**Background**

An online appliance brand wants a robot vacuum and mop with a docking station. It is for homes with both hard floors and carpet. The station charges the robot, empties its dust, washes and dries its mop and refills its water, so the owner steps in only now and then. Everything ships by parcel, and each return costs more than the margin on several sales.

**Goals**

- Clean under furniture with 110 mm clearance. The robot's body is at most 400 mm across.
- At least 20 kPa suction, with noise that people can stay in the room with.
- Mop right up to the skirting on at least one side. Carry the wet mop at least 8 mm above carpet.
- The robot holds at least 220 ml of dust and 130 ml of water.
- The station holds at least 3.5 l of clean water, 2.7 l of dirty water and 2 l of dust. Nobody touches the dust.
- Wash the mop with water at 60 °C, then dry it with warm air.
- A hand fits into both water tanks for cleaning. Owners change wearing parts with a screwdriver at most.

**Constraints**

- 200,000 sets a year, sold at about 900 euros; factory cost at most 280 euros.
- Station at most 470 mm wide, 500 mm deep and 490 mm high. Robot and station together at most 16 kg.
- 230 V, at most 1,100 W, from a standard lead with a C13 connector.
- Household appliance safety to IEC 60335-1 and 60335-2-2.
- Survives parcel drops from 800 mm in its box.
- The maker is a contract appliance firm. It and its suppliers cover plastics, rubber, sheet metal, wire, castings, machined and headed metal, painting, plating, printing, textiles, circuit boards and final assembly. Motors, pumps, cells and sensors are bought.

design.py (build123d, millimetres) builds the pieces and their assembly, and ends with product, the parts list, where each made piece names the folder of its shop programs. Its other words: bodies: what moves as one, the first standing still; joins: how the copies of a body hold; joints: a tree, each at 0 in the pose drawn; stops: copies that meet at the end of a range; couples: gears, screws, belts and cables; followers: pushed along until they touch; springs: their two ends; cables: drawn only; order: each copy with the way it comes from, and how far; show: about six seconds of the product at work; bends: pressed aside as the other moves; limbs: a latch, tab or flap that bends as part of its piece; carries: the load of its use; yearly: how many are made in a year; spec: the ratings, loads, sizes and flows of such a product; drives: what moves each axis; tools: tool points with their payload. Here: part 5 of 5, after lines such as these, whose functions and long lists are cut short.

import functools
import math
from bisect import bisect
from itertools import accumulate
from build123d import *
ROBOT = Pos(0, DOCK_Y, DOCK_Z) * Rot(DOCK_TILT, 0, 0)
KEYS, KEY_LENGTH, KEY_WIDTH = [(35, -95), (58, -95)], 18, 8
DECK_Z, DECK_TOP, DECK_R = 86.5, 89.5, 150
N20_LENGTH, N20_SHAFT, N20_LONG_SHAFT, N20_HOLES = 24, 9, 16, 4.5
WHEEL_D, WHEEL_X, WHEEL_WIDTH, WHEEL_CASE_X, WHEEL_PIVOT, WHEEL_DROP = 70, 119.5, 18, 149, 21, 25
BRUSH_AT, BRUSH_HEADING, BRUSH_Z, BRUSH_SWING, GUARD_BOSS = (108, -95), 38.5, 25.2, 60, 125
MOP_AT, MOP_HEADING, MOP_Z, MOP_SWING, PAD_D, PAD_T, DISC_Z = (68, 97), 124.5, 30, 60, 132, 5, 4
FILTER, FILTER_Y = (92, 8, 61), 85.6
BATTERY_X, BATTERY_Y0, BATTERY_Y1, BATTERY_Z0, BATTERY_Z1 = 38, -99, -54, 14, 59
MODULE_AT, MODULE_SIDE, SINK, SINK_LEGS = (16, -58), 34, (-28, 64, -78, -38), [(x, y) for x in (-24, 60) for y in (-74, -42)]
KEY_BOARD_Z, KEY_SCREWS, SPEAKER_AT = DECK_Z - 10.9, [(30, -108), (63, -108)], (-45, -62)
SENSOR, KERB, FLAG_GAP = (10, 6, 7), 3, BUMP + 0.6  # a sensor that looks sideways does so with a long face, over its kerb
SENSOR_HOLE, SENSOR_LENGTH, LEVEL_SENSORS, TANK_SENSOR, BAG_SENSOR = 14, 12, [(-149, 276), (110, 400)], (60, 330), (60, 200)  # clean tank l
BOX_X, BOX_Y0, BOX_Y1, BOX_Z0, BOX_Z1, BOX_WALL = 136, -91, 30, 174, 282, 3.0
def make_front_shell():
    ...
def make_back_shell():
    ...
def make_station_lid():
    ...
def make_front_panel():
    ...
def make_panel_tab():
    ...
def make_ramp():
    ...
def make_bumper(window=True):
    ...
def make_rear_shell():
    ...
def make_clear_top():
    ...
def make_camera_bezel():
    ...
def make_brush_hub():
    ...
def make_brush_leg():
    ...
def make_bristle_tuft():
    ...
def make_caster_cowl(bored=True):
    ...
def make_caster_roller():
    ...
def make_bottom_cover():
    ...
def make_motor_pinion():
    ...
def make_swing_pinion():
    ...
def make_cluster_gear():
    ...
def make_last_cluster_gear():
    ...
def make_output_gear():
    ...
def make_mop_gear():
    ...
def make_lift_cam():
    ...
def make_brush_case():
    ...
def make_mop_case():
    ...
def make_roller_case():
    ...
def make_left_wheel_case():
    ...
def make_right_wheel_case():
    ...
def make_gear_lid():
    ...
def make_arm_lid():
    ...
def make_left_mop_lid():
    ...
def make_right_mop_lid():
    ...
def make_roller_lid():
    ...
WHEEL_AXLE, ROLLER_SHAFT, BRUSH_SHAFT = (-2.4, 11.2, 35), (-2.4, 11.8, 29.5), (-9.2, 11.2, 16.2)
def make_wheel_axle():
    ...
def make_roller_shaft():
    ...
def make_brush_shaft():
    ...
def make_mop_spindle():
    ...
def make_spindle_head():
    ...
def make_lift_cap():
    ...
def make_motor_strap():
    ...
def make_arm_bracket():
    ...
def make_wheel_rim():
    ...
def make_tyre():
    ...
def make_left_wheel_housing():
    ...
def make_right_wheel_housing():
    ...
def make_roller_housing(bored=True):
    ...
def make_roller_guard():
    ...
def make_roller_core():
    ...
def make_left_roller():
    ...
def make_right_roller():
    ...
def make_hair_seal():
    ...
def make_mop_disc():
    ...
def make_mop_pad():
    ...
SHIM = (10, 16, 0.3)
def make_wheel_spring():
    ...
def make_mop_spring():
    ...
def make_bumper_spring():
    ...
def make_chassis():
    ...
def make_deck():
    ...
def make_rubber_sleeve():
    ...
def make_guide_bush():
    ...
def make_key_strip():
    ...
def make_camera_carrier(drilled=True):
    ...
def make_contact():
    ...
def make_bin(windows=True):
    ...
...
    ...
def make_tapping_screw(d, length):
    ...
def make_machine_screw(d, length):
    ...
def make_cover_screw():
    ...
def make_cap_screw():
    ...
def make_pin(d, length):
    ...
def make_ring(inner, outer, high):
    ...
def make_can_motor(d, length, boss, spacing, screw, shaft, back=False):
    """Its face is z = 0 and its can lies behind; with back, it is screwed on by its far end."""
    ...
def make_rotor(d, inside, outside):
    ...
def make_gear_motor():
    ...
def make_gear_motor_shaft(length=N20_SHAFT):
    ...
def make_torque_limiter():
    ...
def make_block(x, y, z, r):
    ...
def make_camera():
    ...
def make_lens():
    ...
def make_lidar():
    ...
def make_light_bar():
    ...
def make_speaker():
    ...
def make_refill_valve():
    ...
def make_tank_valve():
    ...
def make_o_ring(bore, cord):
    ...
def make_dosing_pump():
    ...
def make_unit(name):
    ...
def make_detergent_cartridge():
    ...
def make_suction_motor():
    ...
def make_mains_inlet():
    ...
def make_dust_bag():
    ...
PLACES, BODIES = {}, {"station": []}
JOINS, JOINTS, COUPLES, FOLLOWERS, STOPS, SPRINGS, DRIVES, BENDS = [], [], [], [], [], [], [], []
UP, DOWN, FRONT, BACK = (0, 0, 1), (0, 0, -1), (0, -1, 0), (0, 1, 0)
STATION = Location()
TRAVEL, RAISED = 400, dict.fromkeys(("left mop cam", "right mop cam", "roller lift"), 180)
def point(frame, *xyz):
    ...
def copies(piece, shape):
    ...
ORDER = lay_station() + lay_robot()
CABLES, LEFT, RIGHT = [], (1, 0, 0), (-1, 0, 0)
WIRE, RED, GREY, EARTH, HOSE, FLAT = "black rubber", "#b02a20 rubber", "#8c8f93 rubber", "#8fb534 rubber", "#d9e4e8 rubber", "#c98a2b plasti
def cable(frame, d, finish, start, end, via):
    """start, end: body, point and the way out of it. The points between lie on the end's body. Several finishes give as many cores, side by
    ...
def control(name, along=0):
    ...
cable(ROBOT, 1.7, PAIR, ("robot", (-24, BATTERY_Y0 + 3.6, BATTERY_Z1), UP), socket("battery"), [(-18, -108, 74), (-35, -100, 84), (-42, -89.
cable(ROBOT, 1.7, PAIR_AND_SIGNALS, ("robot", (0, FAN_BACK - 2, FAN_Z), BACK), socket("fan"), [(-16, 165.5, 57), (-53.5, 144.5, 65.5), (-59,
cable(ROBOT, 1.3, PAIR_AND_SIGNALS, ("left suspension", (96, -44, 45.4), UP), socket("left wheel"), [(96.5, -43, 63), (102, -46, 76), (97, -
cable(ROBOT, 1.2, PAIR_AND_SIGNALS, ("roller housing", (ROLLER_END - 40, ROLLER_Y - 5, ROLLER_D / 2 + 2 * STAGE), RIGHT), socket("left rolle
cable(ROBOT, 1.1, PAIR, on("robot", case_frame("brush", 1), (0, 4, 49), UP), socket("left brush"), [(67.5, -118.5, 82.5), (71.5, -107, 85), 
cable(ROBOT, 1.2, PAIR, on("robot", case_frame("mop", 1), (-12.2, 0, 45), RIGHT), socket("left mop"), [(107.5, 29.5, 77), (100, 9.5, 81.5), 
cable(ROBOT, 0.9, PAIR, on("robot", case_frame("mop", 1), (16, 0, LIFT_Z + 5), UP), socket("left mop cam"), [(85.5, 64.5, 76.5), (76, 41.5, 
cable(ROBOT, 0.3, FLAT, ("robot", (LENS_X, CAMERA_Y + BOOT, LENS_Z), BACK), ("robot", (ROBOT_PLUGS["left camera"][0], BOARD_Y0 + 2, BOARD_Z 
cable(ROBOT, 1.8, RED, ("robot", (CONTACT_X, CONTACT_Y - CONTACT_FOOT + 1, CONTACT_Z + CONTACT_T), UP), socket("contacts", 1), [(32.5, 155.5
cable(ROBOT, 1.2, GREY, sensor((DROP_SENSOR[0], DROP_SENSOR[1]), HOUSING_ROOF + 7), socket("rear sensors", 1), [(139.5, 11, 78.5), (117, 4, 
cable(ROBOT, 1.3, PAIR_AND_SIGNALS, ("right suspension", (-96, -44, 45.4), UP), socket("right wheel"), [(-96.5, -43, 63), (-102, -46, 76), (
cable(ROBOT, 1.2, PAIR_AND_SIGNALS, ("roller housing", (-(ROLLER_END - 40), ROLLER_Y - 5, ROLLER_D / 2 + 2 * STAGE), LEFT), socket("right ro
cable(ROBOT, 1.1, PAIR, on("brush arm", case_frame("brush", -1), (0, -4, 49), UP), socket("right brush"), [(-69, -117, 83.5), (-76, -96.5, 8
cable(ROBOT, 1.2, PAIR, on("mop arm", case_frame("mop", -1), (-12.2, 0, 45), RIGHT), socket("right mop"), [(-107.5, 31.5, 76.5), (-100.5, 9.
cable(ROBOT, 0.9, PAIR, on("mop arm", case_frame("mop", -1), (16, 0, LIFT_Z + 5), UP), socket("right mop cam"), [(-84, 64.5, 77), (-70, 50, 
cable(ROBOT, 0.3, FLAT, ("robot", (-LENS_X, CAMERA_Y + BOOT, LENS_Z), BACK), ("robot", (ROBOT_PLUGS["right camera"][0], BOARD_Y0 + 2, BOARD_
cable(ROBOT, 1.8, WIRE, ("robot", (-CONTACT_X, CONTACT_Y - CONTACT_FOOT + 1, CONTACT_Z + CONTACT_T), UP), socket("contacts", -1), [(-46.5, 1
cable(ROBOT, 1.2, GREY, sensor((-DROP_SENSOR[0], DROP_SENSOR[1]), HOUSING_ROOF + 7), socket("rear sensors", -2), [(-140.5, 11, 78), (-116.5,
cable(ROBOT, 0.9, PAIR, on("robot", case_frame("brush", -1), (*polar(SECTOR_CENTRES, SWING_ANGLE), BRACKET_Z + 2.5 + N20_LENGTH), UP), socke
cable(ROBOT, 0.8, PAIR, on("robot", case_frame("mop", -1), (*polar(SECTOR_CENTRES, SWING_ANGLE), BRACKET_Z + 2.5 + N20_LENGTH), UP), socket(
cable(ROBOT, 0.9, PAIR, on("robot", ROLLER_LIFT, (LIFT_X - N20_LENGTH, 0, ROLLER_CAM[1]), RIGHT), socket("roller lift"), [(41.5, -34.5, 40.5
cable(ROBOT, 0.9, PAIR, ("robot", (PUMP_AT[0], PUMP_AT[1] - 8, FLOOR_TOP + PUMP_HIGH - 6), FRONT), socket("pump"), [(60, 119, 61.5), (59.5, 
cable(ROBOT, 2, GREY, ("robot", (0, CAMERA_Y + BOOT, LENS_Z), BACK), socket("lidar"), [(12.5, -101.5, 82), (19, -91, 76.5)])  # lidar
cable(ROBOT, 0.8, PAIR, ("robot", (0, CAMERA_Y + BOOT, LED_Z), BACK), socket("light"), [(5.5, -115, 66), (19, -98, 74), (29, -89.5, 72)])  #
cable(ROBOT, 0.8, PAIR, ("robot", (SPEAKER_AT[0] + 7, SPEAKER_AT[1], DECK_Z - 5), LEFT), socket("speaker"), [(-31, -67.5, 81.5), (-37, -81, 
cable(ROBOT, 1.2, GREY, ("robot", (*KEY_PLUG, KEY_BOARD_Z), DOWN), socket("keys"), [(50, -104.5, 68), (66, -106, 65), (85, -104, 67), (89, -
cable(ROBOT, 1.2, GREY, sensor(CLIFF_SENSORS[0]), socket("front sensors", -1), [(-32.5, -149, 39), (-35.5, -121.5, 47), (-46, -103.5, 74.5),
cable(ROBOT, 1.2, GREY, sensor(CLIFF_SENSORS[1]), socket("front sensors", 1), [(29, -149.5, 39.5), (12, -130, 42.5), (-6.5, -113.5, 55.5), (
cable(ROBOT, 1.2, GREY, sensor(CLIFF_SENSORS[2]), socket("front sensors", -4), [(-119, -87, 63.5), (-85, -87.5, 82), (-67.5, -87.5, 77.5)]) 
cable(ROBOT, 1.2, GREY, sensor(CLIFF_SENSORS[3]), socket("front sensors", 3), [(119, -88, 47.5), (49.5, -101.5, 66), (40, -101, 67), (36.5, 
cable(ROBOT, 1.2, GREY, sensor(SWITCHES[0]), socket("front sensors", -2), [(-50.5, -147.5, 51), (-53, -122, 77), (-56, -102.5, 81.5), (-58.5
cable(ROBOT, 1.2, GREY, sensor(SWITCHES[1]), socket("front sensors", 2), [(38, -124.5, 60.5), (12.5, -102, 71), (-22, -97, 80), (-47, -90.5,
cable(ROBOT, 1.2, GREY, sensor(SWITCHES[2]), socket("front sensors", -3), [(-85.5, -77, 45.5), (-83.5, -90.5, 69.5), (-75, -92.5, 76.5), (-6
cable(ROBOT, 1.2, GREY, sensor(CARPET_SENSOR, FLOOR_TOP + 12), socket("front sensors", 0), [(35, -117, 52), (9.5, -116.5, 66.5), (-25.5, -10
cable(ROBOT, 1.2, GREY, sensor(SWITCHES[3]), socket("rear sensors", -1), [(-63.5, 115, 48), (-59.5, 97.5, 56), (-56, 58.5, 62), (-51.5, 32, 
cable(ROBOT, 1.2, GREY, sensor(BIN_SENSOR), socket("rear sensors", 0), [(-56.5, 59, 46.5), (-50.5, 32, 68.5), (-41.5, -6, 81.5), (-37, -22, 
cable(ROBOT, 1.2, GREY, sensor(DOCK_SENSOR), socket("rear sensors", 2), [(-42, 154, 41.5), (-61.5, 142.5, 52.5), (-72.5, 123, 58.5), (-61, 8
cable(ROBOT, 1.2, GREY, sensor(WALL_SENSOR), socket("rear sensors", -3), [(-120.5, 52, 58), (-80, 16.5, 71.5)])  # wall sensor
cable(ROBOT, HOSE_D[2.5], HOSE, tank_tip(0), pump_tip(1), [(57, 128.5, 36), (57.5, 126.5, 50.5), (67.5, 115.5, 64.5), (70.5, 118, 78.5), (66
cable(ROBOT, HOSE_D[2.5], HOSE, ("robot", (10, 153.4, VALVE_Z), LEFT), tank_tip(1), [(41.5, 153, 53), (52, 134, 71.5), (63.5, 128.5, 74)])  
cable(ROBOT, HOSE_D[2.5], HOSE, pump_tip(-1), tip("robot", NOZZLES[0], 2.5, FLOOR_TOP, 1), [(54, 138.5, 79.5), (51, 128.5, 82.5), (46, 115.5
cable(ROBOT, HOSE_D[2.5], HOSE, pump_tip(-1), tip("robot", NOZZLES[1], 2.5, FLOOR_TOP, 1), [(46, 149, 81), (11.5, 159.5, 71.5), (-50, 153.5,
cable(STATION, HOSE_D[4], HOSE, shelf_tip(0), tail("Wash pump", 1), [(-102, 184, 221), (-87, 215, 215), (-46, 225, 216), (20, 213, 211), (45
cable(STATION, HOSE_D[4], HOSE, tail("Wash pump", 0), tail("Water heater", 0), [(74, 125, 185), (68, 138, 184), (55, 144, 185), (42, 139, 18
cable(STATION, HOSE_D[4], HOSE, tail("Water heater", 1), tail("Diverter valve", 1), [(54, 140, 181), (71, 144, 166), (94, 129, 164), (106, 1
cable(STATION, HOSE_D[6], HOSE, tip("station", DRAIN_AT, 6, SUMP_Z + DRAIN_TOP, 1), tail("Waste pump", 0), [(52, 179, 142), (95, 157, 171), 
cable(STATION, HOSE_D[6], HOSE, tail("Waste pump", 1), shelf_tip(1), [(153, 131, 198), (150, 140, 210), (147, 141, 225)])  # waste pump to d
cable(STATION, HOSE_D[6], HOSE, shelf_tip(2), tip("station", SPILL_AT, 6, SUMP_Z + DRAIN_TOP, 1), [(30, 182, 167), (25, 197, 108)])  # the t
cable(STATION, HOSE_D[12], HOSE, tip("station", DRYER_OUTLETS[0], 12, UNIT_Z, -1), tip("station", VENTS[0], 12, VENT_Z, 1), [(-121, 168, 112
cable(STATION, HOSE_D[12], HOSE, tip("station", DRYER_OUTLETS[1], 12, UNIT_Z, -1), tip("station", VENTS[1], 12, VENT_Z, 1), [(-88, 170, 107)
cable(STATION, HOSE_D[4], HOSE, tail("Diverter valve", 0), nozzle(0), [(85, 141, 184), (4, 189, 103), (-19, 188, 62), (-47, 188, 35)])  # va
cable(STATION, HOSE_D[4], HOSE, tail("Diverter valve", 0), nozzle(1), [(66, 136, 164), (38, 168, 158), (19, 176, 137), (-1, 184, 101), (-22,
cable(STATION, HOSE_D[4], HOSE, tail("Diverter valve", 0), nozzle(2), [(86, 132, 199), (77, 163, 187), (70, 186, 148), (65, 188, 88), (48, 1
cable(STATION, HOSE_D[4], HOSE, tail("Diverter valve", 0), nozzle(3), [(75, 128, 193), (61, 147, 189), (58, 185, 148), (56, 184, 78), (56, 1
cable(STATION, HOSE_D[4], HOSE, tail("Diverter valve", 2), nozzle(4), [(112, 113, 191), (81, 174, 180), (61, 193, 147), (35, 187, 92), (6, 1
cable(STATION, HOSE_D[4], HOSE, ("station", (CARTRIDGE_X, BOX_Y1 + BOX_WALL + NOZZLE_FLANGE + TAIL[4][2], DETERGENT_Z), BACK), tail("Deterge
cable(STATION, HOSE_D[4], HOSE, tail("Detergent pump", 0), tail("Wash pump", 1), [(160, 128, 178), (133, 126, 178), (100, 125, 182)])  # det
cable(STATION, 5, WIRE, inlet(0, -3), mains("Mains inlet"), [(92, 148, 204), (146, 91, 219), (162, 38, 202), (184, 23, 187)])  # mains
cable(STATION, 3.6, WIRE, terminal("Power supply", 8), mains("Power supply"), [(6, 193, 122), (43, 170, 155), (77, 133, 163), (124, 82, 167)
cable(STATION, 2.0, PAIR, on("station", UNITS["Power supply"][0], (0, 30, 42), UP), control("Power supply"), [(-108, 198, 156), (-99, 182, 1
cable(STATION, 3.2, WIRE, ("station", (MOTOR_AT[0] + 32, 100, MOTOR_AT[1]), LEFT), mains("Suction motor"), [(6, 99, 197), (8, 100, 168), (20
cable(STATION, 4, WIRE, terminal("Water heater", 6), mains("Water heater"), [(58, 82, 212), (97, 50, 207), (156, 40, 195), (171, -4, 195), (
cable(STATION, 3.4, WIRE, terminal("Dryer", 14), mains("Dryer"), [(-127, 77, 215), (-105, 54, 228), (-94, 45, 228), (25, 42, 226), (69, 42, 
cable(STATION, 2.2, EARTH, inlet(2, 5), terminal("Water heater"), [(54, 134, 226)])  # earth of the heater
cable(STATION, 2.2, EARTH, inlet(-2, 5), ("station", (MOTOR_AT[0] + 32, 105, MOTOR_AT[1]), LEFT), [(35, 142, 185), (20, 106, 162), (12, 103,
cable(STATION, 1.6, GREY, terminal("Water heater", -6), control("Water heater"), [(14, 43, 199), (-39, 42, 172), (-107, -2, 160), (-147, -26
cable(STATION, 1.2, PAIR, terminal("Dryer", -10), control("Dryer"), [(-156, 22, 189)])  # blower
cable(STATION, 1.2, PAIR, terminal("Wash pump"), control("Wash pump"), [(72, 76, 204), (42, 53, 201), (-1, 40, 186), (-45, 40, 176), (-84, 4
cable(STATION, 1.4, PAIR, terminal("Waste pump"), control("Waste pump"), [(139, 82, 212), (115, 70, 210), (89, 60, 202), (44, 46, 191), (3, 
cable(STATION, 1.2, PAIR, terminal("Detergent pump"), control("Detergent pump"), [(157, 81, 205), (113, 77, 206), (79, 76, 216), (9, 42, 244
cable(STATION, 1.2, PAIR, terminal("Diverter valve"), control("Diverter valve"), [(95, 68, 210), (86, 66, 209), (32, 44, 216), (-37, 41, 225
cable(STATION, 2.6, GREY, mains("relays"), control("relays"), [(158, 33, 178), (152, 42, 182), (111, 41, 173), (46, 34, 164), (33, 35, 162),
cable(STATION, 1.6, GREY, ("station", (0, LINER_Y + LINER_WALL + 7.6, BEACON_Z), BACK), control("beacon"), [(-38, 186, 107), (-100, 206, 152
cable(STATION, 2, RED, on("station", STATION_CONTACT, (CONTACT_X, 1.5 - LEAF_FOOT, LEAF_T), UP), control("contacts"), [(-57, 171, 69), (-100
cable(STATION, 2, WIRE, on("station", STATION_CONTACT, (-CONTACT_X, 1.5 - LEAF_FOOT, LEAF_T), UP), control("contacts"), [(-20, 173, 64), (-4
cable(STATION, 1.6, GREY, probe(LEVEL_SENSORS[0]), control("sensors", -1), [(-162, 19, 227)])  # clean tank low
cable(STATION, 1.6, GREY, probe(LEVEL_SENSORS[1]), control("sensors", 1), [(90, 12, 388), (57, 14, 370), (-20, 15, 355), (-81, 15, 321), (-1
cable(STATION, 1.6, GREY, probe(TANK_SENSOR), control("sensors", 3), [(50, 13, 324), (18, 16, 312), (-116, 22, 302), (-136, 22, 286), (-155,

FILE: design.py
cable(STATION, 1.6, GREY, ("station", (BAG_SENSOR[0], BOX_Y1 + SENSOR_LENGTH, BAG_SENSOR[1]), BACK), control("sensors", 5), [(45, 53, 215), (12, 43, 233), (-143, 40, 215)])  # bag in place

if __name__ == "__main__":
    assembly = Compound(
        children=[
            *copies("Front shell", make_front_shell()),  # Front shell
            *copies("Back shell", make_back_shell()),  # Back shell
            *copies("Station lid", make_station_lid()),  # Station lid
            *copies("Front panel", make_front_panel()),  # Front panel
            *copies("Panel tab", make_panel_tab()),  # Panel tab
            *copies("Ramp", make_ramp()),  # Ramp
            *copies("Base", make_base()),  # Base
            *copies("Duct cover", make_duct_cover()),  # Duct cover
            *copies("Guide roller", make_guide_roller()),  # Guide roller
            *copies("Washboard", make_washboard()),  # Washboard
            *copies("Drain pipe", make_drain_pipe()),  # Drain pipe
            *copies("Dock gasket", make_dock_gasket()),  # Dock gasket
            *copies("Bag gasket", make_bag_gasket()),  # Bag gasket
            *copies("Motor gasket", make_motor_gasket()),  # Motor gasket
            *copies("Dock liner", make_dock_liner()),  # Dock liner
            *copies("Nozzle", make_nozzle()),  # Nozzle
            *copies("Frame", make_frame()),  # Frame
            *copies("Dust box", make_dust_box()),  # Dust box
            *copies("Drawer", make_drawer()),  # Drawer
            *copies("Drawer gasket", make_drawer_gasket()),  # Drawer gasket
            *copies("Muffler", make_muffler()),  # Muffler
            *copies("Motor mount", make_motor_mount()),  # Motor mount
            *copies("Tank shelf", make_tank_shelf()),  # Tank shelf
            *copies("Clean tank", make_clean_tank()),  # Clean tank

            *copies("Clean tank lid", make_clean_tank_lid()),  # Clean tank lid
            *copies("Dirty tank", make_dirty_tank()),  # Dirty tank
            *copies("Dirty tank lid", make_dirty_tank_lid()),  # Dirty tank lid
            *copies("Tank cap", make_tank_cap()),  # Tank cap
            *copies("Left duct half", make_left_duct_half()),  # Left duct half
            *copies("Right duct half", make_right_duct_half()),  # Right duct half
            *copies("Duct sleeve", make_duct_sleeve()),  # Duct sleeve
            *copies("Control board", make_control_board()),  # Control board
            *copies("Mains board", make_mains_board()),  # Mains board
            *copies("Mains cover", make_mains_cover()),  # Mains cover
            *copies("Contact", make_contact()),  # Contact
            *copies("Dock contact", make_dock_contact()),  # Dock contact
            *copies("Chassis", make_chassis()),  # Chassis
            *copies("Bottom cover", make_bottom_cover()),  # Bottom cover
            *copies("Bumper", make_bumper()),  # Bumper
            *copies("Rear shell", make_rear_shell()),  # Rear shell
            *copies("Deck", make_deck()),  # Deck
            *copies("Clear top", make_clear_top()),  # Clear top
            *copies("Key strip", make_key_strip()),  # Key strip
            *copies("Guide bush", make_guide_bush()),  # Guide bush
            *copies("Rubber sleeve", make_rubber_sleeve()),  # Rubber sleeve
            *copies("Camera bezel", make_camera_bezel()),  # Camera bezel
            *copies("Camera carrier", make_camera_carrier()),  # Camera carrier
            *copies("Caster cowl", make_caster_cowl()),  # Caster cowl
            *copies("Caster roller", make_caster_roller()),  # Caster roller
            *copies("Motor pinion", make_motor_pinion()),  # Motor pinion
            *copies("Swing pinion", make_swing_pinion()),  # Swing pinion
            *copies("Cluster gear", make_cluster_gear()),  # Cluster gear
            *copies("Last cluster gear", make_last_cluster_gear()),  # Last cluster gear
            *copies("Output gear", make_output_gear()),  # Output gear
            *copies("Mop gear", make_mop_gear()),  # Mop gear
            *copies("Lift cam", make_lift_cam()),  # Lift cam
            *copies("Brush case", make_brush_case()),  # Brush case
            *copies("Gear lid", make_gear_lid()),  # Gear lid
            *copies("Arm lid", make_arm_lid()),  # Arm lid
            *copies("Left wheel case", make_left_wheel_case()),  # Left wheel case
            *copies("Right wheel case", make_right_wheel_case()),  # Right wheel case
            *copies("Mop case", make_mop_case()),  # Mop case
            *copies("Left mop lid", make_left_mop_lid()),  # Left mop lid
            *copies("Right mop lid", make_right_mop_lid()),  # Right mop lid
            *copies("Roller case", make_roller_case()),  # Roller case
            *copies("Roller lid", make_roller_lid()),  # Roller lid
            *copies("Wheel axle", make_wheel_axle()),  # Wheel axle
            *copies("Roller shaft", make_roller_shaft()),  # Roller shaft
            *copies("Brush shaft", make_brush_shaft()),  # Brush shaft
            *copies("Mop spindle", make_mop_spindle()),  # Mop spindle
            *copies("Spindle head", make_spindle_head()),  # Spindle head
            *copies("Lift cap", make_lift_cap()),  # Lift cap
            *copies("Motor strap", make_motor_strap()),  # Motor strap
            *copies("Arm bracket", make_arm_bracket()),  # Arm bracket
            *copies("Wheel rim", make_wheel_rim()),  # Wheel rim
            *copies("Tyre", make_tyre()),  # Tyre
            *copies("Left wheel housing", make_left_wheel_housing()),  # Left wheel housing
            *copies("Right wheel housing", make_right_wheel_housing()),  # Right wheel housing
            *copies("Roller housing", make_roller_housing()),  # Roller housing
            *copies("Roller guard", make_roller_guard()),  # Roller guard
            *copies("Roller core", make_roller_core()),  # Roller core
            *copies("Left roller", make_left_roller()),  # Left roller
            *copies("Right roller", make_right_roller()),  # Right roller
            *copies("Hair seal", make_hair_seal()),  # Hair seal
            *copies("Brush hub", make_brush_hub()),  # Brush hub
            *copies("Brush leg", make_brush_leg()),  # Brush leg
            *copies("Mop disc", make_mop_disc()),  # Mop disc
            *copies("Mop pad", make_mop_pad()),  # Mop pad
            *copies("Wheel spring", make_wheel_spring()),  # Wheel spring
            *copies("Mop spring", make_mop_spring()),  # Mop spring
            *copies("Bumper spring", make_bumper_spring()),  # Bumper spring
            *copies("Bin", make_bin()),  # Bin
            *copies("Bin lid", make_bin_lid()),  # Bin lid
            *copies("Bin seal", make_bin_seal()),  # Bin seal
            *copies("Bin flap", make_bin_flap()),  # Bin flap
            *copies("Inlet gasket", make_inlet_gasket()),  # Inlet gasket
            *copies("Fan gasket", make_fan_gasket()),  # Fan gasket
            *copies("Fan shroud", make_fan_shroud()),  # Fan shroud
            *copies("Fan silencer", make_fan_silencer()),  # Fan silencer
            *copies("Fan cradle", make_fan_cradle()),  # Fan cradle
            *copies("Impeller", make_impeller()),  # Impeller
            *copies("Robot tank", make_robot_tank()),  # Robot tank
            *copies("Robot tank lid", make_robot_tank_lid()),  # Robot tank lid
            *copies("Main board", make_main_board()),  # Main board
            *copies("Heat sink", make_heat_sink()),  # Heat sink
            *copies("Key board", make_key_board()),  # Key board
            *copies("Lid screw", make_tapping_screw(2.2, 6.5)),  # Lid screw
            *copies("Long screw", make_tapping_screw(2.2, 9.5)),  # Long screw
            *copies("Deck screw", make_tapping_screw(2.2, 13)),  # Deck screw
            *copies("Frame screw", make_tapping_screw(2.9, 9.5)),  # Frame screw
            *copies("Shell screw", make_tapping_screw(3.5, 13)),  # Shell screw
            *copies("Motor screw", make_machine_screw(3, 5)),  # Motor screw
            *copies("Roller motor screw", make_machine_screw(2.5, 5)),  # Roller motor screw
            *copies("Brush screw", make_machine_screw(2.5, 6)),  # Brush screw
            *copies("Sink screw", make_machine_screw(2.5, 6)),  # Sink screw
            *copies("Gear motor screw", make_cap_screw()),  # Gear motor screw
            *copies("Gear pin", make_pin(2, 16)),  # Gear pin
            *copies("Short gear pin", make_pin(2, 11)),  # Short gear pin
            *copies("Magnet", make_rotor(6, 0, 3)),  # Magnet
            *copies("Bearing 685 outer ring", make_ring(7.0, 11, 5)),  # Bearing 685 outer ring
            *copies("Bearing 685 inner ring", make_ring(5, 6.9, 5)),  # Bearing 685 inner ring
            *copies("Bearing 688 outer ring", make_ring(10.7, 16, 5)),  # Bearing 688 outer ring
            *copies("Bearing 688 inner ring", make_ring(8, 10.6, 5)),  # Bearing 688 inner ring
            *copies("Caster pin", make_pin(3, 24)),  # Caster pin
            *copies("Wheel pivot pin", make_pin(4, 28)),  # Wheel pivot pin
            *copies("Roller pivot pin", make_pin(4, 12)),  # Roller pivot pin
            *copies("Cover screw", make_cover_screw()),  # Cover screw
            *copies("Caster washer", make_ring(3.2, 9, 0.8)),  # Caster washer
            *copies("Guide washer", make_ring(3.2, 9, 0.8)),  # Guide washer
            *copies("Thrust washer", make_ring(*SHIM)),  # Thrust washer
            *copies("Bush", make_ring(5.05, 8, 5)),  # Bush
            *copies("Wheel motor", make_can_motor(24.4, 37, 6.4, 17, 3, 2)),  # Wheel motor
            *copies("Wheel motor shaft", make_rotor(2, 33.95, 6.4)),  # Wheel motor shaft
            *copies("Brush motor", make_can_motor(24.4, 31, 6.4, 17, 3, 2)),  # Brush motor
            *copies("Brush motor shaft", make_rotor(2, 27.95, 6.4)),  # Brush motor shaft
            *copies("Mop motor", make_can_motor(24.4, 31, 6.4, 17, 3, 2)),  # Mop motor
            *copies("Mop motor shaft", make_rotor(2, 27.95, 6.4)),  # Mop motor shaft
            *copies("Roller motor", make_can_motor(20, 40, 6, 14, 2.5, 2)),  # Roller motor
            *copies("Roller motor shaft", make_rotor(2, 36.95, 6.4)),  # Roller motor shaft
            *copies("Fan motor", make_can_motor(28, 28, 8, 16, 3, 3, True)),  # Fan motor
            *copies("Fan motor shaft", make_rotor(3, 24.95, 9.5)),  # Fan motor shaft
            *copies("Gear motor", make_gear_motor()),  # Gear motor
            *copies("Gear motor shaft", make_gear_motor_shaft()),  # Gear motor shaft
            *copies("Swing motor", make_gear_motor()),  # Swing motor
            *copies("Swing motor shaft", make_gear_motor_shaft(N20_LONG_SHAFT)),  # Swing motor shaft
            *copies("Torque limiter", make_torque_limiter()),  # Torque limiter
            *copies("Bristle tuft", make_bristle_tuft()),  # Bristle tuft
            *copies("Optical sensor", make_block(*SENSOR, 0)),  # Optical sensor
            *copies("Dock receiver", make_block(*SENSOR, 0)),  # Dock receiver
            *copies("Camera", make_camera()),  # Camera
            *copies("Camera lens", make_lens()),  # Camera lens
            *copies("Lidar", make_lidar()),  # Lidar
            *copies("Light bar", make_light_bar()),  # Light bar
            *copies("Light bar LED", make_block(2.4, 6, 0.8, 0.4)),  # Light bar LED
            *copies("Vision module", make_block(MODULE_SIDE, MODULE_SIDE, 3, 1)),  # Vision module
            *copies("Thermal pad", make_block(30, 30, 0.55, 1)),  # Thermal pad
            *copies("Carpet sensor", make_rotor(16, 0, 12)),  # Carpet sensor
            *copies("Speaker", make_speaker()),  # Speaker
            *copies("Battery", make_block(2 * BATTERY_X, BATTERY_Y1 - BATTERY_Y0, BATTERY_Z1 - BATTERY_Z0, 3)),  # Battery
            *copies("Filter", make_block(*FILTER, 0.5)),  # Filter
            *copies("Dosing pump", make_dosing_pump()),  # Dosing pump
            *copies("Refill valve", make_refill_valve()),  # Refill valve
            *copies("Beacon", make_rotor(13.94, 0, 12)),  # Beacon
            *copies("Level sensor", make_rotor(SENSOR_HOLE - 0.06, 0, SENSOR_LENGTH)),  # Level sensor
            *copies("Presence sensor", make_rotor(SENSOR_HOLE - 0.06, 0, SENSOR_LENGTH)),  # Presence sensor
            *copies("Power supply", make_unit("Power supply")),  # Power supply
            *copies("Water heater", make_unit("Water heater")),  # Water heater
            *copies("Wash pump", make_unit("Wash pump")),  # Wash pump
            *copies("Waste pump", make_unit("Waste pump")),  # Waste pump
            *copies("Detergent pump", make_unit("Detergent pump")),  # Detergent pump
            *copies("Diverter valve", make_unit("Diverter valve")),  # Diverter valve
            *copies("Dryer", make_unit("Dryer")),  # Dryer
            *copies("Suction motor", make_suction_motor()),  # Suction motor
            *copies("Mains inlet", make_mains_inlet()),  # Mains inlet
            *copies("Outlet valve", make_tank_valve()),  # Outlet valve
            *copies("Inlet valve", make_tank_valve()),  # Inlet valve
            *copies("Valve O-ring", make_o_ring(9, 2)),  # Valve O-ring
            *copies("Drawer magnet", make_rotor(10, 0, 3)),  # Drawer magnet
            *copies("Dust bag", make_dust_bag()),  # Dust bag
            *copies("Detergent cartridge", make_detergent_cartridge()),  # Detergent cartridge
        ]
    )


def made(folder, material, finish, **more):
    return {"folder": folder, "material": material, "finish": finish, **more}


def unit(name, finish, material, grams, threads=None):
    return {"bought": name, "finish": finish, "material": material, "grams": grams, **({"threads": threads} if threads else {})}


def tapped(d, pitch, points, z0, z1):
    return [{"male": False, "d": d, "pitch": pitch, "from": [x, y, z0], "to": [x, y, z1]} for x, y in points]


FAN = "2828 brushless fan motor with driver, two ball bearings and nine-blade impeller, balanced to G2.5, 14.4 V 85 W, 80000 rpm, 10 mNm"
PIECES = {
    "Front shell": made("front_shell", "ABS V0", "white plastic"),
    "Back shell": made("back_shell", "ABS V0", "white plastic"),
    "Station lid": made("station_lid", "ABS", "white plastic"),
    "Front panel": made("front_panel", "ABS", "white plastic"),
    "Panel tab": made("panel_tab", "ABS", "#dcd9d4 plastic"),
    "Ramp": made("ramp", "ABS", "white plastic"),
    "Base": made("base", "ABS V0", "white plastic"),
    "Duct cover": made("duct_cover", "ABS V0", "white plastic"),
    "Guide roller": made("guide_roller", "acetal (POM)", "#9a9da0 plastic"),
    "Washboard": made("washboard", "PP", "#9a9da0 plastic"),
    "Drain pipe": made("drain_pipe", "ABS", "#9a9da0 plastic"),
    "Dock gasket": made("dock_gasket", "foam", "black foam"),
    "Bag gasket": made("bag_gasket", "foam", "black foam"),
    "Motor gasket": made("motor_gasket", "foam", "black foam"),
    "Dock liner": made("dock_liner", "ABS", "white plastic"),
    "Nozzle": made("nozzle", "ABS", "#9a9da0 plastic"),
    "Frame": made("frame", "ABS V0", "#9a9da0 plastic"),
    "Dust box": made("dust_box", "ABS", "#9a9da0 plastic"),
    "Drawer": made("drawer", "ABS", "#9a9da0 plastic"),
    "Drawer gasket": made("drawer_gasket", "foam", "black foam"),
    "Muffler": made("muffler", "PP V0", "#2a2c30 plastic"),
    "Motor mount": made("motor_mount", "rubber EPDM", "black rubber"),
    "Tank shelf": made("tank_shelf", "ABS V0", "#9a9da0 plastic"),
    "Clean tank": made("clean_tank", "PP", "#c9dde8 plastic"),
    "Clean tank lid": made("clean_tank_lid", "PP", "white plastic"),
    "Dirty tank": made("dirty_tank", "PP", "#6d7278 plastic"),
    "Dirty tank lid": made("dirty_tank_lid", "PP", "#2a2c30 plastic"),
    "Tank cap": made("tank_cap", "silicone", "#9a9da0 rubber"),
    "Left duct half": made("left_duct_half", "PP", "#9a9da0 plastic"),
    "Right duct half": made("right_duct_half", "PP", "#9a9da0 plastic"),
    "Duct sleeve": made("duct_sleeve", "rubber EPDM", "black rubber"),
    "Control board": made("control_board", "FR4", "green"),
    "Mains board": made("mains_board", "FR4", "green"),
    "Mains cover": made("mains_cover", "ABS V0", "#2a2c30 plastic"),
    "Contact": made("contact", "phosphor bronze", "nickel", flexible=True),
    "Dock contact": made("dock_contact", "phosphor bronze", "nickel", flexible=True),
    "Chassis": made("chassis", "PC-ABS", "white plastic"),
    "Bottom cover": made("bottom_cover", "ABS", "white plastic"),
    "Bumper": made("bumper", "ABS", "white plastic"),
    "Rear shell": made("rear_shell", "ABS", "white plastic"),
    "Deck": made("deck", "ABS", "#17181b plastic"),
    "Clear top": made("clear_top", "PC", "clear"),
    "Key strip": made("key_strip", "ABS", "#c8cacc plastic"),
    "Guide bush": made("guide_bush", "acetal (POM)", "black plastic"),
    "Rubber sleeve": made("rubber_sleeve", "rubber EPDM", "black rubber"),
    "Camera bezel": made("camera_bezel", "ABS", "black plastic"),
    "Camera carrier": made("camera_carrier", "zinc", "zinc steel"),
    "Caster cowl": made("caster_cowl", "PA6", "white plastic"),
    "Caster roller": made("caster_roller", "acetal (POM)", "black plastic"),
    "Motor pinion": made("motor_pinion", "PA6-GF30", "black plastic"),
    "Swing pinion": made("swing_pinion", "PA6-GF30", "black plastic"),
    "Cluster gear": made("cluster_gear", "acetal (POM)", "#ece8da plastic"),
    "Last cluster gear": made("last_cluster_gear", "acetal (POM)", "#ece8da plastic"),
    "Output gear": made("output_gear", "PA6-GF30", "black plastic"),
    "Mop gear": made("mop_gear", "PA6-GF30", "black plastic"),
    "Lift cam": made("lift_cam", "PA6-GF30", "black plastic"),
    "Brush case": made("brush_case", "PA6-GF30", "white plastic"),
    "Gear lid": made("gear_lid", "PA6-GF30", "#9a9da0 plastic"),
    "Arm lid": made("arm_lid", "PA6-GF30", "#9a9da0 plastic"),
    "Left wheel case": made("left_wheel_case", "PA6-GF30", "#2a2c30 plastic"),
    "Right wheel case": made("right_wheel_case", "PA6-GF30", "#2a2c30 plastic"),
    "Mop case": made("mop_case", "PA6-GF30", "#2a2c30 plastic"),
    "Left mop lid": made("left_mop_lid", "PA6-GF30", "#9a9da0 plastic"),
    "Right mop lid": made("right_mop_lid", "PA6-GF30", "#9a9da0 plastic"),
    "Roller case": made("roller_case", "PA6-GF30", "#2a2c30 plastic"),
    "Roller lid": made("roller_lid", "PA6-GF30", "#9a9da0 plastic"),
    "Wheel axle": made("wheel_axle", "cold-heading steel C10C", "nickel"),
    "Roller shaft": made("roller_shaft", "cold-heading steel C10C", "nickel"),
    "Brush shaft": made("brush_shaft", "cold-heading steel C10C", "nickel", threads=tapped(2.5, 0.45, [(0, 0)], BRUSH_SHAFT[0], BRUSH_SHAFT[0] + 6.5)),
    "Mop spindle": made("mop_spindle", "stainless steel 430", "stainless steel"),
    "Spindle head": made("spindle_head", "acetal (POM)", "#ece8da plastic"),
    "Lift cap": made("lift_cap", "PA6-GF30", "#2a2c30 plastic"),
    "Motor strap": made("motor_strap", "PA6-GF30", "#2a2c30 plastic"),
    "Arm bracket": made("arm_bracket", "acetal (POM)", "#ece8da plastic"),
    "Wheel rim": made("wheel_rim", "PA6-GF30", "#9a9da0 plastic"),
    "Tyre": made("tyre", "rubber NR", "black rubber"),
    "Left wheel housing": made("left_wheel_housing", "ABS", "#9a9da0 plastic"),
    "Right wheel housing": made("right_wheel_housing", "ABS", "#9a9da0 plastic"),
    "Roller housing": made("roller_housing", "ABS", "#9a9da0 plastic"),
    "Roller guard": made("roller_guard", "ABS", "#9a9da0 plastic"),
    "Roller core": made("roller_core", "PA6-GF30", "#2a2c30 plastic"),
    "Left roller": made("left_roller", "rubber EPDM", "#55595e rubber"),
    "Right roller": made("right_roller", "rubber EPDM", "#55595e rubber"),
    "Hair seal": made("hair_seal", "felt", "grey felt"),
    "Brush hub": made("brush_hub", "ABS", "#e4e4e4 plastic"),
    "Brush leg": made("brush_leg", "rubber EPDM", "#9a9a9a rubber"),
    "Mop disc": made("mop_disc", "PC-ABS", "white plastic"),
    "Mop pad": made("mop_pad", "felt", "grey felt"),
    "Wheel spring": made("wheel_spring", "spring steel", "steel"),
    "Mop spring": made("mop_spring", "stainless steel 304", "stainless steel"),
    "Bumper spring": made("bumper_spring", "stainless steel 304", "stainless steel"),
    "Bin": made("bin", "ABS", "clear"),
    "Bin lid": made("bin_lid", "ABS", "#9a9da0 plastic"),
    "Bin seal": made("bin_seal", "silicone", "#9a9da0 rubber"),
    "Bin flap": made("bin_flap", "rubber EPDM", "black rubber"),
    "Inlet gasket": made("inlet_gasket", "foam", "black foam"),
    "Fan gasket": made("fan_gasket", "foam", "black foam"),
    "Fan shroud": made("fan_shroud", "ABS", "#2a2c30 plastic"),
    "Fan silencer": made("fan_silencer", "ABS", "#2a2c30 plastic"),
    "Fan cradle": made("fan_cradle", "silicone", "#9a9da0 rubber"),
    "Impeller": unit(FAN, "aluminium", "aluminium", 10),
    "Robot tank": made("robot_tank", "PP", "#c9dde8 plastic"),
    "Robot tank lid": made("robot_tank_lid", "PP", "#c9dde8 plastic"),
    "Main board": made("main_board", "FR4", "green"),
    "Heat sink": made("heat_sink", "aluminium A380", "aluminium", threads=tapped(2.5, 0.45, SINK_LEGS, 0, 5.5)),
    "Key board": made("key_board", "FR4", "green"),
    "Lid screw": {"bought": "TAPPING 2.2x6.5"},
    "Long screw": {"bought": "TAPPING 2.2x9.5"},
    "Deck screw": {"bought": "TAPPING 2.2x13"},
    "Frame screw": {"bought": "TAPPING 2.9x9.5"},
    "Shell screw": {"bought": "TAPPING 3.5x13"},
    "Motor screw": {"bought": "ISO7045 M3x5"},
    "Roller motor screw": {"bought": "ISO7045 M2.5x5"},
    "Brush screw": {"bought": "ISO7045 M2.5x6"},
    "Sink screw": {"bought": "ISO7045 M2.5x6"},
    "Gear motor screw": {"bought": "ISO4762 M1.6x4"},
    "Gear pin": {"bought": "ISO2338 2x16"},
    "Short gear pin": {"bought": "ISO2338 2x11"},
    "Magnet": {"bought": "MAGNET 6x3"},
    "Bearing 685 outer ring": {"bought": "BEARING 685"},
    "Bearing 685 inner ring": {"bought": "BEARING 685"},
    "Bearing 688 outer ring": {"bought": "BEARING 688"},
    "Bearing 688 inner ring": {"bought": "BEARING 688"},
    "Caster pin": unit("knurled pin 3 x 24", "steel", "steel", 1.3),
    "Wheel pivot pin": unit("pin 4 x 28, knurled at one end", "steel", "steel", 2.7),
    "Roller pivot pin": unit("pin 4 x 12, knurled in the middle", "steel", "steel", 1.1),
    "Cover screw": unit("countersunk tapping screw ISO 7050 2.2 x 6.5", "zinc steel", "steel", 0.17, [{"male": True, "d": 2.2, "pitch": -0.8, "from": [0, 0, -1.1], "to": [0, 0, -6.5]}]),
    "Caster washer": unit("washer ISO 7093 M3", "zinc steel", "steel", 0.35),
    "Guide washer": unit("washer ISO 7093 M3", "zinc steel", "steel", 0.35),
    "Thrust washer": unit("stainless shim washer DIN 988 10 x 16 x 0.3", "stainless steel", "stainless steel", 0.3),
    "Bush": unit("oil-filled sintered bronze bush 5 x 8 x 5", "bronze", "bronze", 1),
    "Wheel motor": unit("370 DC motor 14.4 V 4 W, 4300 rpm, 8 mNm, with knurled shaft and magnetic encoder", "zinc steel", "steel", 57, tapped(3, 0.5, [(0, -8.5), (0, 8.5)], 0, -4)),
    "Wheel motor shaft": unit("370 DC motor 14.4 V 4 W, 4300 rpm, 8 mNm, with knurled shaft and magnetic encoder", "steel", "steel", 1),
    "Brush motor": unit("370 DC motor 14.4 V 2 W, 8200 rpm, 2.2 mNm, with knurled shaft", "zinc steel", "steel", 48, tapped(3, 0.5, [(0, -8.5), (0, 8.5)], 0, -4)),
    "Brush motor shaft": unit("370 DC motor 14.4 V 2 W, 8200 rpm, 2.2 mNm, with knurled shaft", "steel", "steel", 0.9),
    "Mop motor": unit("370 DC motor 14.4 V 6 W, 8900 rpm, 6.8 mNm, with knurled shaft", "zinc steel", "steel", 52, tapped(3, 0.5, [(0, -8.5), (0, 8.5)], 0, -4)),
    "Mop motor shaft": unit("370 DC motor 14.4 V 6 W, 8900 rpm, 6.8 mNm, with knurled shaft", "steel", "steel", 0.9),
    "Roller motor": unit("2040 brushless motor with driver 14.4 V 8 W, 13500 rpm, 5.8 mNm, with knurled shaft", "zinc steel", "steel", 54, tapped(2.5, 0.45, [(0, -7), (0, 7)], 0, -4)),
    "Roller motor shaft": unit("2040 brushless motor with driver 14.4 V 8 W, 13500 rpm, 5.8 mNm, with knurled shaft", "steel", "steel", 1),
    "Fan motor": unit(FAN, "zinc steel", "steel", 74, tapped(3, 0.5, [(0, -8), (0, 8)], -28, -24)),
    "Fan motor shaft": unit(FAN, "steel", "steel", 1.9),
    "Gear motor": unit("N20 gear motor 12 V 0.5 W, 298:1, 50 rpm, 0.08 Nm", "zinc steel", "steel", 9.5, tapped(1.6, 0.35, [(-N20_HOLES, 0), (N20_HOLES, 0)], 0, -2.5)),
    "Gear motor shaft": unit("N20 gear motor 12 V 0.5 W, 298:1, 50 rpm, 0.08 Nm", "steel", "steel", 1),
    "Swing motor": unit("N20 gear motor 12 V 0.5 W, 298:1, 50 rpm, 0.08 Nm, shaft 16 long", "zinc steel", "steel", 9.5, tapped(1.6, 0.35, [(-N20_HOLES, 0), (N20_HOLES, 0)], 0, -2.5)),
    "Swing motor shaft": unit("N20 gear motor 12 V 0.5 W, 298:1, 50 rpm, 0.08 Nm, shaft 16 long", "steel", "steel", 1.3),
    "Torque limiter": unit("miniature torque limiter, 3 mm D bore, slips at 0.08 Nm either way", "black plastic", "steel", 2),
    "Bristle tuft": unit("tuft of nylon bristles 0.2 x 50", "#a5a5a5 plastic", "nylon bristle", 0.3),
    "Optical sensor": unit("reflective infrared switch 3.3 V with plug", "black plastic", "plastic", 0.8),
    "Dock receiver": unit("infrared beacon receiver 38 kHz 3.3 V with plug", "black plastic", "plastic", 0.8),
    "Camera": unit("fisheye camera module 3.3 V", "black plastic", "plastic", 5),
    "Camera lens": unit("fisheye camera module 3.3 V", "#1c1a2c plastic", "glass", 0.5),
    "Lidar": unit("solid-state lidar module 5 V 1.5 W", "#141417 plastic", "plastic", 16),
    "Light bar": unit("fill light module, six LEDs, 5 V 1 W", "#55575a plastic", "plastic", 5),
    "Light bar LED": unit("fill light module, six LEDs, 5 V 1 W", "#d8d070 plastic", "plastic", 0.02),
    "Vision module": unit("vision computer module with Wi-Fi and Bluetooth, 5 V 4 W", "zinc steel", "steel", 11),
    "Thermal pad": unit("thermal gap pad 30 x 30 x 0.6", "#7d8fb0 rubber", "silicone", 1),
    "Carpet sensor": unit("ultrasonic carpet sensor 3.3 V with plug", "black plastic", "plastic", 4),
    "Speaker": unit("loudspeaker 28 mm 8 ohm 1 W", "black plastic", "steel", 7),
    "Battery": unit("lithium-ion pack 4S 21700, 14.4 V 5 Ah, with protection board and thermistor", "#2f5fa8 plastic", "plastic", 350),
    "Filter": unit("washable pleated filter E11, 92 x 61 x 8, in its frame", "white plastic", "paper", 14),
    "Dosing pump": unit("peristaltic dosing pump 12 V 1 W", "black plastic", "plastic", 26),
    "Refill valve": unit("silicone check valve with spout socket, 2 mm bore", "#9a9da0 rubber", "silicone", 2),
    "Beacon": unit("infrared docking beacon 3.3 V", "black plastic", "plastic", 3),
    "Level sensor": unit("sealed capacitive level switch 3.3 V, senses water through 10 mm, with plug", "black plastic", "plastic", 4),
    "Presence sensor": unit("sealed reflective infrared switch 3.3 V, range 15 mm, with plug", "black plastic", "plastic", 3),
    "Power supply": unit("enclosed power supply 230 V to 20 V 4.5 A, class II, with fuse", "black plastic", "plastic", 380),
    "Water heater": unit("flow heater 230 V 1000 W with thermistor, thermostat and thermal fuse", "stainless steel", "steel", 260),
    "Wash pump": unit("diaphragm water pump 20 V 8 W", "#2a2c30 plastic", "plastic", 150),
    "Waste pump": unit("diaphragm waste water pump 20 V 14 W, with turbidity sensor", "#2a2c30 plastic", "plastic", 240),
    "Detergent pump": unit("peristaltic pump 20 V 2 W", "#2a2c30 plastic", "plastic", 60),
    "Diverter valve": unit("three-way solenoid valve 20 V 4 W", "#2a2c30 plastic", "plastic", 110),
    "Dryer": unit("blower 20 V 4 W with PTC heater 230 V 45 W, thermostat, thermal fuse and two outlets", "black plastic", "plastic", 210),
    "Suction motor": unit("vacuum motor with fan 230 V 600 W, with thermal cut-out", "zinc steel", "steel", 950),
    "Mains inlet": unit("snap-in mains inlet IEC 60320 C14, 250 V 10 A", "black plastic", "plastic", 10),
    "Outlet valve": unit("weld-in spring check valve, PP, 12 mm, opens outward at 5 kPa", "#9a9da0 plastic", "PP", 1.5),
    "Inlet valve": unit("weld-in spring check valve, PP, 12 mm, opens inward at 5 kPa", "#9a9da0 plastic", "PP", 1.5),
    "Valve O-ring": {"bought": "ORING 9x2"},
    "Drawer magnet": {"bought": "MAGNET 10x3"},
    "Dust bag": unit("nonwoven dust bag 2.4 l, collar with a rubber flap that suction opens and that shuts itself", "white fabric", "fabric", 30),
    "Detergent cartridge": unit("detergent cartridge 450 ml, full", "white plastic", "plastic", 500),
}

ROLL = round(math.degrees(2 * TRAVEL / WHEEL_D))
working = lambda turns: {"left brush": 360 * turns, "right brush": 360 * turns, "left mop": 240 * turns, "right mop": 240 * turns, "left roller": 540 * turns, "right roller": 540 * turns, "fan": 720 * turns}

product = {
    "name": "Robot vacuum and mop with washing station",
    "yearly": 200000,
    "pieces": PIECES,
    "bodies": BODIES,
    "joins": JOINS,
    "joints": JOINTS,
    "stops": STOPS,
    "couples": COUPLES,
    "followers": FOLLOWERS,
    "springs": SPRINGS,
    "bends": BENDS,
    "limbs": [{"name": f"key {k}", "of": "Key strip-1", "box": [[x - 10, KEY_SCREWS[0][1] + 3.2, DECK_Z - 5], [x + 10, y + 5, 100]], "at": point(ROBOT, x, KEY_SCREWS[0][1] + 3.2, DECK_Z - 3.5), "axis": [-1, 0, 0], "range": [0, 3.2]} for k, (x, y) in enumerate(KEYS, 1)],
    "drives": DRIVES,
    "tools": [{"on": on, "at": point(ROBOT, *at), "payload_kg": kg} for on, at, kg in (("Robot tank-1", (120, 86, 54), 0.164), ("Bin-1", (0, 60, 58), 0.05), ("Mop pad-2", (-MOP_AT[0], MOP_AT[1], 0), 0.04))],  # water, dust and a wet pad
    "carries": [{"on": ["Clean tank-1"], "newtons": 40}, {"on": ["Dirty tank-1"], "newtons": 32}],
    "cables": CABLES,
    "order": ORDER,
    "show": [
        {"move": RAISED, "seconds": 0.6},
        {"move": {"travel": TRAVEL, "left wheel": ROLL, "right wheel": ROLL}, "seconds": 2},
        {"move": {**dict.fromkeys(RAISED, 0), "brush arm": BRUSH_SWING, "mop arm": MOP_SWING, **working(1)}, "seconds": 1.2},
        {"move": working(2), "seconds": 1.2, "steady": True},
        {"move": {"brush arm": 0, "mop arm": 0, **working(3)}, "seconds": 1.2},
    ],
    "spec": {
        "size": [425, 453, 440],
        "grams": 14400,
        "volts": 230,
        "watts": 1100,
        "hot": {"Water heater-1": 70},
    },
}
